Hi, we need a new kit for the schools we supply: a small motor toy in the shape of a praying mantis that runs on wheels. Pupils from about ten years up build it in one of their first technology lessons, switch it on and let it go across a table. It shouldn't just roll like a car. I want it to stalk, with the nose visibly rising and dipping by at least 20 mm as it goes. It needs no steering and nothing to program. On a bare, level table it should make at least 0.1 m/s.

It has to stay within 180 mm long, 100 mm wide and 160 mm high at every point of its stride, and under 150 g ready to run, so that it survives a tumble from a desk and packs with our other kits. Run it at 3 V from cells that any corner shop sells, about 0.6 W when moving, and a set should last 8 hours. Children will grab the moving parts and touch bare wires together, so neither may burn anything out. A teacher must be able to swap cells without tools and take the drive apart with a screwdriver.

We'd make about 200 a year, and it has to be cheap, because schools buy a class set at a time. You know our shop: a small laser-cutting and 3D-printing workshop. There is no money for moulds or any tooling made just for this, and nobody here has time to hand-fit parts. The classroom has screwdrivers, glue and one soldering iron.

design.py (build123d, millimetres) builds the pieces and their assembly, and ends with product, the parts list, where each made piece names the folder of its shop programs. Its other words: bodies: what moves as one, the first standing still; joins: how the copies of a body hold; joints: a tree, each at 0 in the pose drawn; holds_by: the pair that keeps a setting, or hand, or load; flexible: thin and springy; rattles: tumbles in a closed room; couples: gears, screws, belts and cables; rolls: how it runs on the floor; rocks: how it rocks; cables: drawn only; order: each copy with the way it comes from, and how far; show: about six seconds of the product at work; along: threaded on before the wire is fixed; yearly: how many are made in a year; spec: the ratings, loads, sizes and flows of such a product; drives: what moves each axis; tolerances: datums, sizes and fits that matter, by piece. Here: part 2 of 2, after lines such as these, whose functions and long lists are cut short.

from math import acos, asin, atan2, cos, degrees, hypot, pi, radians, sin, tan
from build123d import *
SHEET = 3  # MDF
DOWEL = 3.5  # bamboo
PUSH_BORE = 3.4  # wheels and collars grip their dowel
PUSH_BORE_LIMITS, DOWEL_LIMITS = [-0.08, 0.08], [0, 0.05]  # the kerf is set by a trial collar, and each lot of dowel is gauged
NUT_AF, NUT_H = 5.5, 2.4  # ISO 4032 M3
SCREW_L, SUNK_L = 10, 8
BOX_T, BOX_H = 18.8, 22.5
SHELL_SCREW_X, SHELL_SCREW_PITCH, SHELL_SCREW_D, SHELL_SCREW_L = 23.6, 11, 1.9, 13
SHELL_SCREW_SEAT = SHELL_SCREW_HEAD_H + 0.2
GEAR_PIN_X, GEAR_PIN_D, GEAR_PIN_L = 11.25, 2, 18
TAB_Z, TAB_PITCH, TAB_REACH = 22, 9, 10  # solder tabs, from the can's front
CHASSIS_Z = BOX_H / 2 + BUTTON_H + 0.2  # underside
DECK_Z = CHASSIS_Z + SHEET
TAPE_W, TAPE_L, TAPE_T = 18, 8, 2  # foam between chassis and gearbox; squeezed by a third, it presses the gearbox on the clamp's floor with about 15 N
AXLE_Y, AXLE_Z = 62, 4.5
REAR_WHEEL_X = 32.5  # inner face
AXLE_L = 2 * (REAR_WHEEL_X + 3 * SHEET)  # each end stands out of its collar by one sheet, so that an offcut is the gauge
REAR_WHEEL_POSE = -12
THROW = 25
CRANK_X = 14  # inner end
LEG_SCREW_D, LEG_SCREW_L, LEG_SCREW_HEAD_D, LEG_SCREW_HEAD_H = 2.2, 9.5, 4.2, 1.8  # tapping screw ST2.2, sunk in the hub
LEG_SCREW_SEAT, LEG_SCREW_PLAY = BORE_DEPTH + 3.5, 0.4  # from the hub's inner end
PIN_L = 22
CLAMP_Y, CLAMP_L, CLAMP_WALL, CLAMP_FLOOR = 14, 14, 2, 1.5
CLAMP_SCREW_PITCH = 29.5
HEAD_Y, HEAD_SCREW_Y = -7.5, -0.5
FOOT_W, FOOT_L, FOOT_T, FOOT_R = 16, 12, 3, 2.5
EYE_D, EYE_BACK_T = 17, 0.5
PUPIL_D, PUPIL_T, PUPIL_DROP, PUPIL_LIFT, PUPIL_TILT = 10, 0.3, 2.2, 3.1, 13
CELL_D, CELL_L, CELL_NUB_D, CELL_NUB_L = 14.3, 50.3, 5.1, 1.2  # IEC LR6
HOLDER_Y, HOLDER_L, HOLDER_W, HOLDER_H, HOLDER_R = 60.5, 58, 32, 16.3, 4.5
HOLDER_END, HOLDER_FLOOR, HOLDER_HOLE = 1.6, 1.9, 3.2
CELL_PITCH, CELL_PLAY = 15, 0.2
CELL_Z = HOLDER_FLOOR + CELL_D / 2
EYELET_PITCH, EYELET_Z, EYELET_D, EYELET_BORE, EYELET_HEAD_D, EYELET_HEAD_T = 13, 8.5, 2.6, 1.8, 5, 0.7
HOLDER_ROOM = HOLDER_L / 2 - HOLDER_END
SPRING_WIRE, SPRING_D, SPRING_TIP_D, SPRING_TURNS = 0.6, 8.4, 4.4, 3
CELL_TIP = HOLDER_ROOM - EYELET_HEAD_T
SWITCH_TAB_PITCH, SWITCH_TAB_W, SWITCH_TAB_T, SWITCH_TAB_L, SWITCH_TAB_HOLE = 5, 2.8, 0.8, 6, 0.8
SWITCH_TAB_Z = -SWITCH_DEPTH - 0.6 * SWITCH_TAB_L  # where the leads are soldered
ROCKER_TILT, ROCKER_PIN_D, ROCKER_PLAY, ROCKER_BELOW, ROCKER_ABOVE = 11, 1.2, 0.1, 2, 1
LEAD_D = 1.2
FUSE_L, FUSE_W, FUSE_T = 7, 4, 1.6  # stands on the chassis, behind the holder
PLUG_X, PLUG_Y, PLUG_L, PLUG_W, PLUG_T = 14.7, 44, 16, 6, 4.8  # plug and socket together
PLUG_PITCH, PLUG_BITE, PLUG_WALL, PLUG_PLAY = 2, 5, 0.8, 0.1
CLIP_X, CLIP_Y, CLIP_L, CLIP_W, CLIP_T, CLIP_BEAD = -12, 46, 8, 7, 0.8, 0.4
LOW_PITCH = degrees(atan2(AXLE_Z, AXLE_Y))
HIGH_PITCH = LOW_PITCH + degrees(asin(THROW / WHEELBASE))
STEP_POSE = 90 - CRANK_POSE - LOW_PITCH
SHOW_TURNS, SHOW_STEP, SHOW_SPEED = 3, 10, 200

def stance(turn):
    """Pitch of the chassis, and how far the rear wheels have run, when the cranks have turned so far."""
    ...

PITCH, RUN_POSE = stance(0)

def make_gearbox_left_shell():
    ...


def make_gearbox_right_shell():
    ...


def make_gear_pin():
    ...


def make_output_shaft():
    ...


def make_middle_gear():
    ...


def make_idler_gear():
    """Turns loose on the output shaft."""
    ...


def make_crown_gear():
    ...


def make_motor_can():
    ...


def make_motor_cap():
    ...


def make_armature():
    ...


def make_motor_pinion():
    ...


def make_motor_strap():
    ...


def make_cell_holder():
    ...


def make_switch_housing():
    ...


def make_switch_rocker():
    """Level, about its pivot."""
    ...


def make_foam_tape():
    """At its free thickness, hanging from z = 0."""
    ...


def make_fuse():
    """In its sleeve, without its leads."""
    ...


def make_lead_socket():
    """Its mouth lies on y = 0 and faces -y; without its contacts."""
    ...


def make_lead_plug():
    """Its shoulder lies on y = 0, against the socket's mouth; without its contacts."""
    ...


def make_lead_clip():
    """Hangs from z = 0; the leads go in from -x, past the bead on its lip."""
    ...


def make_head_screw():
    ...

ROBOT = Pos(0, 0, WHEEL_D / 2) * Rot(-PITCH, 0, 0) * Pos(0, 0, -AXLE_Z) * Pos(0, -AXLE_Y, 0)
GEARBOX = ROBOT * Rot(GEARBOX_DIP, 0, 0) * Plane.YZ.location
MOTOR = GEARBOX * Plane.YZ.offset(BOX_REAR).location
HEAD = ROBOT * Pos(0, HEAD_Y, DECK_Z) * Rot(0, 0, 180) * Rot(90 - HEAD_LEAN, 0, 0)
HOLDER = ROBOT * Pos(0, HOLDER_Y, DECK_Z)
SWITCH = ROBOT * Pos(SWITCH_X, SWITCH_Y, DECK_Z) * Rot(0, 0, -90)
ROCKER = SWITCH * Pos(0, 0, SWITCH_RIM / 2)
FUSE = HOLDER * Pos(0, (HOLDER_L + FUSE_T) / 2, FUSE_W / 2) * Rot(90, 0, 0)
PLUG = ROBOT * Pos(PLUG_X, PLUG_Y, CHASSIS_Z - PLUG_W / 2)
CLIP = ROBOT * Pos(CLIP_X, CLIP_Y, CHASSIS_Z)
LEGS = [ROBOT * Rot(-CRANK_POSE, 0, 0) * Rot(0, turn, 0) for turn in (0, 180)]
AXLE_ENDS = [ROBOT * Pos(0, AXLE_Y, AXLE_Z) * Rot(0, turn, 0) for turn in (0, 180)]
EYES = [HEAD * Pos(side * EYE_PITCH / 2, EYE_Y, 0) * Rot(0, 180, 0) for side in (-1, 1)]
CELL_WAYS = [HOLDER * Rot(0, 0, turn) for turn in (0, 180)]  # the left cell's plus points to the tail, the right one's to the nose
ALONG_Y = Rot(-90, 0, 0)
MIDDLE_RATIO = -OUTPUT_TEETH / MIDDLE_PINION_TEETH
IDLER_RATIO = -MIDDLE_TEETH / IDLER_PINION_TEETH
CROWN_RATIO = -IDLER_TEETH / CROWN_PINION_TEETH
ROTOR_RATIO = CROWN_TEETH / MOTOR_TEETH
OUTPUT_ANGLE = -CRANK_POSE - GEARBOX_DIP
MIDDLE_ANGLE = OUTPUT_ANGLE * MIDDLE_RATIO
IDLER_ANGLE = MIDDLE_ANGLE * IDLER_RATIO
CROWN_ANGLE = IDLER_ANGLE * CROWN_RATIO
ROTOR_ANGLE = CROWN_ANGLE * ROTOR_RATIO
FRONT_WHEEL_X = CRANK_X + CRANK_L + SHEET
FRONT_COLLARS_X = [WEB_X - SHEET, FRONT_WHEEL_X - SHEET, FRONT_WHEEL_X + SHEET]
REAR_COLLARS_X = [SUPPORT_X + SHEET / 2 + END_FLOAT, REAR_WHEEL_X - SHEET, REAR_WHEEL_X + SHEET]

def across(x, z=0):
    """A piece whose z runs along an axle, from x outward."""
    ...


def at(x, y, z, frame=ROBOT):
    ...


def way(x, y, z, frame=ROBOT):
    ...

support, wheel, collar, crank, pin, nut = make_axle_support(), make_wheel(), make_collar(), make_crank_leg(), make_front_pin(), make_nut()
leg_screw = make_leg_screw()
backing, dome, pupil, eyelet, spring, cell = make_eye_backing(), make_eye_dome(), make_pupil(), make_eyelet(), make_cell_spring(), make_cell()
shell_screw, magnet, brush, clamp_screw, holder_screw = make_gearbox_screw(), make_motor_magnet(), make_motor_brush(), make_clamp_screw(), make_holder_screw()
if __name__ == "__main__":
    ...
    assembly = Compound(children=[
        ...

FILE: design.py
        *[leg * across(FRONT_WHEEL_X, THROW) * wheel for leg in LEGS],  # Wheel
        *[end * across(REAR_WHEEL_X) * Rot(0, 0, REAR_WHEEL_POSE) * wheel for end in AXLE_ENDS],  # Wheel
        *[leg * across(x, THROW) * collar for leg in LEGS for x in FRONT_COLLARS_X],  # Collar
        *[end * across(x) * collar for end in AXLE_ENDS for x in REAR_COLLARS_X],  # Collar
        *[leg * across(CRANK_X + LEG_SCREW_SEAT) * leg_screw for leg in LEGS],  # Leg screw
        *[eye * backing for eye in EYES],  # Eye backing
        *[eye * Pos(0, 0, EYE_BACK_T) * dome for eye in EYES],  # Eye dome
        *[eye * Pos(0, -PUPIL_DROP, EYE_BACK_T + PUPIL_LIFT) * Rot(PUPIL_TILT, 0, 0) * pupil for eye in EYES],  # Pupil
        GEARBOX * make_gearbox_left_shell(),  # Gearbox left shell-1
        GEARBOX * make_gearbox_right_shell(),  # Gearbox right shell-1
        *[GEARBOX * Pos(SHELL_SCREW_X, side * SHELL_SCREW_PITCH / 2, SHELL_SCREW_SEAT - BOX_T / 2) * Rot(180, 0, 0) * shell_screw for side in (1, -1)],  # Gearbox screw
        GEARBOX * Pos(GEAR_PIN_X, 0, 0) * make_gear_pin(),  # Gear pin-1
        GEARBOX * Rot(0, 0, OUTPUT_ANGLE) * make_output_shaft(),  # Output shaft-1
        GEARBOX * Pos(GEAR_PIN_X, 0, 0) * Rot(0, 0, MIDDLE_ANGLE) * make_middle_gear(),  # Middle gear-1
        GEARBOX * Rot(0, 0, IDLER_ANGLE) * make_idler_gear(),  # Idler gear-1
        GEARBOX * Pos(GEAR_PIN_X, 0, 0) * Rot(0, 0, CROWN_ANGLE) * make_crown_gear(),  # Crown gear-1
        GEARBOX * make_motor_strap(),  # Motor strap-1
        MOTOR * make_motor_can(),  # Motor can-1
        MOTOR * make_motor_cap(),  # Motor cap-1
        *[MOTOR * Rot(0, 0, turn) * magnet for turn in (0, 180)],  # Motor magnet
        MOTOR * brush,  # Motor brush-1
        MOTOR * Pos(0, 0, 2 * TAB_Z) * Rot(0, 180, 0) * brush,  # Motor brush-2
        MOTOR * Rot(0, 0, ROTOR_ANGLE) * make_armature(),  # Armature-1
        MOTOR * Rot(0, 0, ROTOR_ANGLE) * make_motor_pinion(),  # Motor pinion-1
        HOLDER * make_cell_holder(),  # Cell holder-1
        *[cell_way * Pos(side * EYELET_PITCH / 2, -HOLDER_ROOM, EYELET_Z) * ALONG_Y * eyelet for cell_way in CELL_WAYS for side in (1, -1)],  # Eyelet
        *[cell_way * Pos(EYELET_PITCH / 2, -HOLDER_ROOM, EYELET_Z) * ALONG_Y * Rot(0, 0, 180) * spring for cell_way in CELL_WAYS],  # Cell spring
        *[cell_way * Pos(CELL_PITCH / 2, CELL_TIP - CELL_L, CELL_Z) * ALONG_Y * cell for cell_way in CELL_WAYS],  # Cell
        SWITCH * make_switch_housing(),  # Switch housing-1
        ROCKER * Rot(0, -ROCKER_TILT, 0) * make_switch_rocker(),  # Switch rocker-1
        ROBOT * Pos(0, CLAMP_Y, CHASSIS_Z) * make_foam_tape(),  # Foam tape-1
        FUSE * make_fuse(),  # Fuse-1
        CLIP * make_lead_clip(),  # Lead clip-1
        PLUG * make_lead_socket(),  # Lead socket-1
        PLUG * make_lead_plug(),  # Lead plug-1
        ROBOT * Pos(0, HEAD_SCREW_Y, CHASSIS_Z) * Rot(180, 0, 0) * make_head_screw(),  # Head screw-1
        *[ROBOT * Pos(side * CLAMP_SCREW_PITCH / 2, CLAMP_Y, CHASSIS_Z - CLAMP_WALL) * Rot(180, 0, 0) * clamp_screw for side in (1, -1)],  # Clamp screw
        *[HOLDER * Pos(side * CELL_PITCH / 2, 0, HOLDER_FLOOR) * holder_screw for side in (1, -1)],  # Holder screw
        ROBOT * Pos(0, HEAD_SCREW_Y, DECK_Z + FOOT_T) * nut,  # Nut-1
        *[ROBOT * Pos(side * CLAMP_SCREW_PITCH / 2, CLAMP_Y, DECK_Z) * nut for side in (1, -1)],  # Nut
        *[ROBOT * Pos(side * CELL_PITCH / 2, HOLDER_Y, CHASSIS_Z - NUT_H) * nut for side in (1, -1)],  # Nut
    ])

GEARMOTOR = "TT gear motor with 1:48 gearbox, 3-6 V, 100 rpm at 3 V, at most 0.2 A at 0.01 N m, shaft on both sides"
EYE = "googly eye 17 mm, self-adhesive"
CELL_HOLDER = "battery holder 2 x AA, 58 x 32 x 16, leads, 3 V"
ROCKER_SWITCH = "rocker switch KCD11, 15 x 10.5, on-off, 1-pole, 3 A, snaps into a panel to 3 mm"
GREEN = "#96f2ae plastic"
YELLOW = "#fbdf35 plastic"
GEARMOTOR_PIECES = {  # material, finish, grams
    "Gearbox left shell": ("ABS", YELLOW, 3.6), "Gearbox right shell": ("ABS", YELLOW, 3.6), "Gearbox screw": ("steel", "zinc steel", 0.3),
    "Gear pin": ("steel", "steel", 0.4), "Output shaft": ("acetal", "white plastic", 1.5), "Middle gear": ("acetal", "white plastic", 0.5),
    "Idler gear": ("acetal", "white plastic", 1), "Crown gear": ("acetal", "white plastic", 0.5), "Motor pinion": ("acetal", "white plastic", 0.1),
    "Motor strap": ("PVC", "clear", 0.5), "Motor can": ("steel", "zinc steel", 5.5), "Motor cap": ("nylon", "white plastic", 0.7),
    "Motor magnet": ("ferrite", "dark grey", 2.2), "Motor brush": ("phosphor bronze", "brass", 0.05), "Armature": ("steel", "copper", 6),
}
GEARMOTOR_COPIES = [f"{name}-1" for name in GEARMOTOR_PIECES] + ["Gearbox screw-2", "Motor magnet-2", "Motor brush-2"]
LEFT, RIGHT, FORE, AFT, UP, DOWN = way(1, 0, 0), way(-1, 0, 0), way(0, -1, 0), way(0, 1, 0), way(0, 0, 1), way(0, 0, -1)
LEG_SIDES = [("left", 1, LEFT), ("right", 2, RIGHT)]
LEAD_Z = DECK_Z + LEAD_D / 2 + 0.2


def front_collars(leg):
    """Inner collar, spacer and outer collar of leg 1 or 2."""
    return [f"Collar-{3 * leg - k}" for k in (2, 1, 0)]


def rear_collars(end):
    return front_collars(end + 2)


def run(*points, body="frame", frame=ROBOT):
    """Points of a lead, each a place and a heading."""
    return [[body, at(*place, frame), way(*heading, frame)] for place, heading in points]


def walk():
    turns = [0, *[angle - STEP_POSE for angle in range(0, 360 * (SHOW_TURNS + 1), SHOW_STEP) if 0 < angle - STEP_POSE < 360 * SHOW_TURNS], 360 * SHOW_TURNS]
    return [{"move": {"cranks": turn, "rock": PITCH - stance(turn)[0], "roll": stance(turn)[1] - RUN_POSE}, "seconds": (turn - before) / SHOW_SPEED, "steady": True}
            for before, turn in zip(turns, turns[1:])]


product = {
    "name": "Wheeled mantis kit",
    "yearly": 200,
    "pieces": {
        "Chassis": {"folder": "chassis", "material": "MDF", "finish": "MDF"},
        "Axle support": {"folder": "axle_support", "material": "MDF", "finish": "MDF"},
        "Wheel": {"folder": "wheel", "material": "MDF", "finish": "MDF"},
        "Collar": {"folder": "collar", "material": "MDF", "finish": "MDF"},
        "Nut keeper": {"folder": "nut_keeper", "material": "MDF", "finish": "MDF"},
        "Front pin": {"folder": "front_pin", "material": "bamboo", "finish": "bamboo"},
        "Rear axle": {"folder": "rear_axle", "material": "bamboo", "finish": "bamboo"},
        "Crank leg": {"folder": "crank_leg", "material": "PETG", "finish": GREEN},
        "Motor clamp": {"folder": "motor_clamp", "material": "PETG", "finish": GREEN},
        "Head": {"folder": "head", "material": "PETG", "finish": GREEN},
        "Fuse cover": {"folder": "fuse_cover", "material": "PETG", "finish": GREEN},
        **{name: {"bought": GEARMOTOR, "material": material, "finish": finish, "grams": grams} for name, (material, finish, grams) in GEARMOTOR_PIECES.items()},
        "Eye backing": {"bought": EYE, "material": "PVC", "finish": "#a5d2c3 plastic", "grams": 0.15},
        "Eye dome": {"bought": EYE, "material": "PET", "finish": "clear", "grams": 0.15},
        "Pupil": {"bought": EYE, "material": "PVC", "finish": "black plastic", "grams": 0.03, "rattles": True},
        "Cell holder": {"bought": CELL_HOLDER, "material": "PP", "finish": "black plastic", "grams": 6.5},
        "Eyelet": {"bought": CELL_HOLDER, "material": "brass", "finish": "brass", "grams": 0.15},
        "Cell spring": {"bought": CELL_HOLDER, "material": "spring steel, nickel plated", "finish": "nickel", "grams": 0.2, "flexible": True},
        "Cell": {"bought": "CELL AA", "material": "steel", "finish": "#2b2f33 paint", "grams": 23},
        "Switch housing": {"bought": ROCKER_SWITCH, "material": "nylon", "finish": "black plastic", "grams": 1.4},
        "Switch rocker": {"bought": ROCKER_SWITCH, "material": "nylon", "finish": "black plastic", "grams": 0.5},
        "Fuse": {"bought": "resettable PTC fuse, holds 0.35 A, trips by 0.75 A, 6 V, 0.3 to 1.2 ohm, size 1206, on leads in a heat-shrink sleeve", "material": "PVC", "finish": "black plastic", "grams": 0.1},
        "Lead clip": {"bought": "self-adhesive cable clip 7 x 8", "material": "nylon", "finish": "black plastic", "grams": 0.1},
        "Lead socket": {"bought": "in-line socket, 2-pole, with detent, pitch 2, 2 A, on 26 AWG leads", "material": "nylon", "finish": "white plastic", "grams": 0.3},
        "Lead plug": {"bought": "in-line plug, 2-pole, with detent, pitch 2, 2 A, on 26 AWG leads", "material": "nylon", "finish": "white plastic", "grams": 0.3},
        "Foam tape": {"bought": f"double-sided foam tape {TAPE_W} x {TAPE_L} x {TAPE_T}", "material": "foam", "finish": "dark grey foam", "grams": 0.03},
        "Leg screw": {"bought": f"TAPPING {LEG_SCREW_D}x{LEG_SCREW_L}", "finish": "zinc steel"},  # only holds the leg on; the flats carry the torque
        "Head screw": {"bought": f"ISO7380 M3x{SCREW_L}", "finish": "zinc steel"},
        "Clamp screw": {"bought": f"ISO7045 M3x{SCREW_L}"},
        "Holder screw": {"bought": f"ISO10642 M3x{SUNK_L}", "finish": "zinc steel"},
        "Nut": {"bought": "ISO4032 M3"},  # locked by a drop of varnish
    },
    "tolerances": {
        **{name: {"features": [{"at": [PUSH_BORE / 2, 0, SHEET / 2], "size": PUSH_BORE_LIMITS}]} for name in ("Wheel", "Collar")},
        **{name: {"features": [{"at": [DOWEL / 2, 0, length / 2], "size": DOWEL_LIMITS}]} for name, length in (("Front pin", PIN_L), ("Rear axle", AXLE_L))},
    },
    "bodies": {
        "frame": ["Chassis-1"],
        "cranks": ["Output shaft-1", *[copy for n in (1, 2) for copy in (f"Crank leg-{n}", f"Leg screw-{n}", f"Front pin-{n}", f"Wheel-{n}", *front_collars(n))]],
        "rear axle": ["Rear axle-1", "Wheel-3", "Wheel-4", *rear_collars(1), *rear_collars(2)],
        "middle gear": ["Middle gear-1"],
        "idler gear": ["Idler gear-1"],
        "crown gear": ["Crown gear-1"],
        "rotor": ["Armature-1", "Motor pinion-1"],
        "rocker": ["Switch rocker-1"],
    },
    # The front wheels are fast on their legs and push as round feet. Wood glue holds them to their collars and the supports and nut keeper to the chassis,
    # instant glue the pins in the cranks and the fuse's cover, and hot melt the fuse, the socket and the red lead; the rear wheels and the other collars are pushed on dry, and come off again
    "joins": [
        *[[f"Axle support-{n}", "Chassis-1", "glue"] for n in (1, 2)],
        *[[f"Crank leg-{n}", "Output shaft-1", "press"] for n in (1, 2)],
        *[[f"Crank leg-{n}", f"Front pin-{n}", "glue"] for n in (1, 2)],
        *[[copy, f"Front pin-{n}", "press"] for n in (1, 2) for copy in (f"Wheel-{n}", *front_collars(n))],
        *[[f"Wheel-{n}", copy, "glue"] for n in (1, 2) for copy in front_collars(n)[1:]],
        *[[copy, "Rear axle-1", "press"] for n in (1, 2) for copy in (f"Wheel-{n + 2}", *rear_collars(n))],
        *[[f"Eye backing-{n}", "Head-1", "glue"] for n in (1, 2)],
        *[[f"Cell-{n}", "Cell holder-1", "snap"] for n in (1, 2)],
        ["Switch housing-1", "Chassis-1", "snap"],
        *[[copy, "Chassis-1", "glue"] for copy in ("Foam tape-1", "Lead clip-1", "Lead socket-1", "Nut keeper-1", "Fuse cover-1")],
        ["Fuse-1", "Chassis-1", "glue"],
        ["Lead plug-1", "Lead socket-1", "snap"],
        *[["Foam tape-1", f"Gearbox {side} shell-1", "glue"] for side, _, _ in LEG_SIDES],
    ],
    "joints": [
        {"name": "cranks", "type": "hinge", "on": "frame", "moves": "cranks", "at": at(0, 0, 0), "axis": LEFT},
        {"name": "rear axle", "type": "hinge", "on": "frame", "moves": "rear axle", "at": at(0, AXLE_Y, AXLE_Z), "axis": LEFT},
        {"name": "middle gear", "type": "hinge", "on": "frame", "moves": "middle gear", "at": at(GEAR_PIN_X, 0, 0, GEARBOX), "axis": LEFT},
        {"name": "idler gear", "type": "hinge", "on": "frame", "moves": "idler gear", "at": at(0, 0, 0), "axis": LEFT},
        {"name": "crown gear", "type": "hinge", "on": "frame", "moves": "crown gear", "at": at(GEAR_PIN_X, 0, 0, GEARBOX), "axis": LEFT},
        {"name": "rotor", "type": "hinge", "on": "frame", "moves": "rotor", "at": at(0, 0, 0, MOTOR), "axis": way(0, 0, 1, MOTOR)},
        {"name": "switch", "type": "hinge", "on": "frame", "moves": "rocker", "at": at(0, 0, 0, ROCKER), "axis": way(0, 1, 0, ROCKER), "range": [0, 2 * ROCKER_TILT],
         "holds_by": ["Switch rocker-1", "Switch housing-1"]},
    ],
    "couples": [
        {"follows": "middle gear", "drive": "cranks", "ratio": MIDDLE_RATIO, "between": ["Middle gear-1", "Output shaft-1"]},
        {"follows": "idler gear", "drive": "middle gear", "ratio": IDLER_RATIO, "between": ["Idler gear-1", "Middle gear-1"]},
        {"follows": "crown gear", "drive": "idler gear", "ratio": CROWN_RATIO, "between": ["Crown gear-1", "Idler gear-1"]},
        {"follows": "rotor", "drive": "crown gear", "ratio": ROTOR_RATIO, "between": ["Motor pinion-1", "Crown gear-1"]},
    ],
    # At 3 V the gearmotor is rated for 0.01 N m, runs free at 100 rpm and stalls at 0.04; cells and fuse leave 94 rpm and 0.032. Walking asks 0.01 at most.
    "drives": [{"joint": "cranks", "by": ["Motor can-1", "Armature-1"], "rated": 0.01, "peak": 0.032, "speed": 565, "brake": False}],
    # It runs on the rear wheels and rocks on them about their axle. The front wheels are its feet: in turn they lift the nose by 25 mm and push it on, 210 mm a turn without slip.
    "rolls": {"along": [0, -1, 0], "wheels": [["rear axle", "Wheel-3"], ["rear axle", "Wheel-4"]]},
    "rocks": {"axis": LEFT, "centre": at(0, AXLE_Y, AXLE_Z), "range": [PITCH - HIGH_PITCH, PITCH - LOW_PITCH]},
    # One rail: two AA cells in series, 3 V, on 26 AWG leads and a 3 A switch, which is also the stop. No driver, brake or sensor.
    # The motor takes 0.18 A walking (the strongest TT winding 0.32 A), which the fuse holds, and 0.43 A stalled, which only warms it. A short between the leads trips the fuse; one across a single cell, inside the open holder, doesn't.
    # Right cell's plus > red lead > switch > red lead > plug > upper tab > motor > lower tab > plug > black lead > left cell's spring.
    # Left cell's plus > fuse > right cell's spring, in place of the holder's own link.
    "cables": [
        {"d": LEAD_D, "finish": "red pvc", "through": [
            *run(((-5.2, 33.8, 22.5), (0.5, 0, -1)), ((-4.2, 33.8, 20.6), (0.5, 0, -1)), ((-3, 29.8, LEAD_Z), (0, -1, 0)), ((-7, 26, LEAD_Z), (-1, 0, 0)), ((-14, 26, LEAD_Z), (-1, 0, 0)),
                 ((-17.8, 27.3, LEAD_Z), (-1, 0.6, 0)), ((-22, 31, 12.5), (-0.1, 0.4, -1)), ((-22, 35.3, 5), (0, 1, -1))),
            *run(((SWITCH_TAB_PITCH + SWITCH_TAB_T / 2, 0, SWITCH_TAB_Z), (-1, 0, 0)), frame=SWITCH)]},
        {"d": LEAD_D, "finish": "red pvc", "through": [
            *run(((-SWITCH_TAB_T / 2, 0, SWITCH_TAB_Z), (-1, 0, 0)), frame=SWITCH),
            *run(((-16, 54, 3), (1, 0.3, 0.2)), ((-3, 55, 5.5), (1, 0, 0.1)), ((10, 57.5, 6.2), (1, 0, 0.3)), ((13.3, 56.1, 7.8), (1, -1, 0.6))),
            *run(((0, PLUG_L / 2, -PLUG_PITCH / 2), (0, -1, 0)), frame=PLUG)]},
        {"d": LEAD_D, "finish": "red pvc", "through": [
            *run(((0, -PLUG_L / 2, -PLUG_PITCH / 2), (0, -1, 0)), frame=PLUG),
            *run(((PLUG_X, 33.2, 6.3), (0, 0, -1)), ((PLUG_X, 36, 3.5), (0, 1, 0)), ((PLUG_X, 43.4, 5), (0, 1, 0)), ((13.3, 46.7, 5.5), (-1, 1, 0))),
            *run(((TAB_PITCH / 2, TAB_REACH, TAB_Z), (0, -1, 0)), frame=MOTOR)]},
        {"d": LEAD_D, "finish": "black pvc", "through": [
            *run(((3.9, 33.9, 21.4), (-0.3, 0, -1)), ((2, 29.5, LEAD_Z), (-0.2, -1, 0)), ((-5, 23, LEAD_Z), (-1, 0, 0)), ((-12.5, 24, 20.6), (-1, 0.2, 1)),
                 ((-17.5, 25.8, 22.9), (-1, 0.4, 0)), ((-22, 28.2, 18.9), (-0.4, 0.3, -1)), ((-25.3, 29.6, 13.4), (-1, 0.3, -0.8)), ((-28.5, 33.5, 10.8), (0, 1, -0.3)),
                 ((-24.3, 37.5, 10.5), (1, 0, 0)), ((-16, 37.7, 11), (1, 0.1, 0))),
            *run(*[((0, end * CLIP_L / 2, -CLIP_T - LEAD_D / 2), (0, 1, 0)) for end in (-1, 1)], frame=CLIP),
            *run(((-6, 57, 8), (1, 0, 0)), ((10, 57.2, 8.7), (1, 0, 0.25)), ((13.3, 56, 9.9), (1, -1, 0.5))),
            *run(((0, PLUG_L / 2, PLUG_PITCH / 2), (0, -1, 0)), frame=PLUG)]},
        {"d": LEAD_D, "finish": "black pvc", "through": [
            *run(((0, -PLUG_L / 2, PLUG_PITCH / 2), (0, -1, 0)), frame=PLUG),
            *run(((PLUG_X, 31.1, 6.2), (0, 0, -1)), ((PLUG_X, 36, 1.3), (0, 1, 0)), ((PLUG_X, 43.7, -2.2), (0, 1, 0)), ((13.3, 47, -2.7), (-1, 1, 0))),
            *run(((-TAB_PITCH / 2, TAB_REACH, TAB_Z), (0, -1, 0)), frame=MOTOR)]},
        *[{"d": SPRING_WIRE, "finish": "nickel", "through": run(*[((side * x, HOLDER_L / 2 + 0.5, z), (side * out, 0, 1 - out)) for x, z, out in (
            (FUSE_L / 2, FUSE_W / 2, 1), (FUSE_L / 2 + 1.5, FUSE_W / 2 + 1.5, 0), (EYELET_PITCH / 2 - 1.5, EYELET_Z - 0.5, 0))], frame=HOLDER)}
          for side in (-1, 1)],  # the fuse's own, soldered to the eyelets
    ],
    "order": [
        {"put": ["Chassis-1"]},
        {"put": ["Head-1"], "from": UP, "travel": 20},
        {"put": ["Head screw-1"], "from": DOWN, "travel": 20},
        {"put": ["Nut-1"], "from": UP, "travel": 4},
        {"put": ["Cell holder-1", "Cell spring-1", "Cell spring-2", *[f"Eyelet-{n}" for n in range(1, 5)]], "from": UP, "travel": 20},
        {"put": ["Fuse-1"], "from": AFT, "travel": 20},
        {"put": ["Holder screw-1", "Holder screw-2"], "from": UP, "travel": 25},
        {"put": ["Nut-4", "Nut-5"], "from": DOWN, "travel": 10},
        {"put": ["Fuse cover-1"], "from": AFT, "travel": 20},
        {"put": ["Axle support-1", "Axle support-2"], "from": AFT, "travel": 40},
        {"put": ["Nut keeper-1"], "from": UP, "travel": 20},
        {"put": ["Switch housing-1", "Switch rocker-1"], "from": UP, "travel": 25},
        {"put": ["Foam tape-1", "Lead clip-1", "Lead socket-1"], "from": DOWN, "travel": 30},
        {"put": GEARMOTOR_COPIES, "from": DOWN, "travel": 30},
        {"put": ["Motor clamp-1"], "from": DOWN, "travel": 30},
        {"put": ["Clamp screw-1", "Clamp screw-2"], "from": DOWN, "travel": 35},
        {"put": ["Nut-2", "Nut-3"], "from": UP, "travel": 10},
        {"put": ["Lead plug-1"], "from": FORE, "travel": 8},
        {"put": ["Rear axle-1"], "from": LEFT, "travel": 90},
        *[{"put": [copy], "from": out, "travel": 25} for _, n, out in LEG_SIDES for copy in (*rear_collars(n)[:2], f"Wheel-{n + 2}", rear_collars(n)[2])],
        *[step for (side, n, out), inward in zip(LEG_SIDES, (RIGHT, LEFT)) for step in (
            {"group": f"{side} leg", "steps": [
                {"put": [f"Front pin-{n}"]},
                {"put": front_collars(n)[:1], "from": inward, "travel": 10},
                *[{"put": [copy], "from": out, "travel": 25} for copy in (f"Crank leg-{n}", front_collars(n)[1], f"Wheel-{n}", front_collars(n)[2])]]},
            {"put": [f"@{side} leg"], "from": out, "travel": 30},
            {"put": [f"Leg screw-{n}"], "from": out, "travel": 25})],
        *[{"put": [f"Eye backing-{n}", f"Eye dome-{n}", f"Pupil-{n}"], "from": way(0, 0, -1, HEAD), "travel": 15} for n in (1, 2)],
        {"put": ["Cell-1", "Cell-2"], "from": UP, "travel": 20},
    ],
    "show": [{"move": {"switch": 2 * ROCKER_TILT}, "seconds": 0.3}, *walk(), {"move": {"switch": 0}, "seconds": 0.3}],
    "spec": {"grams": 120, "volts": 3, "watts": 0.6, "run_hours": 8},
}
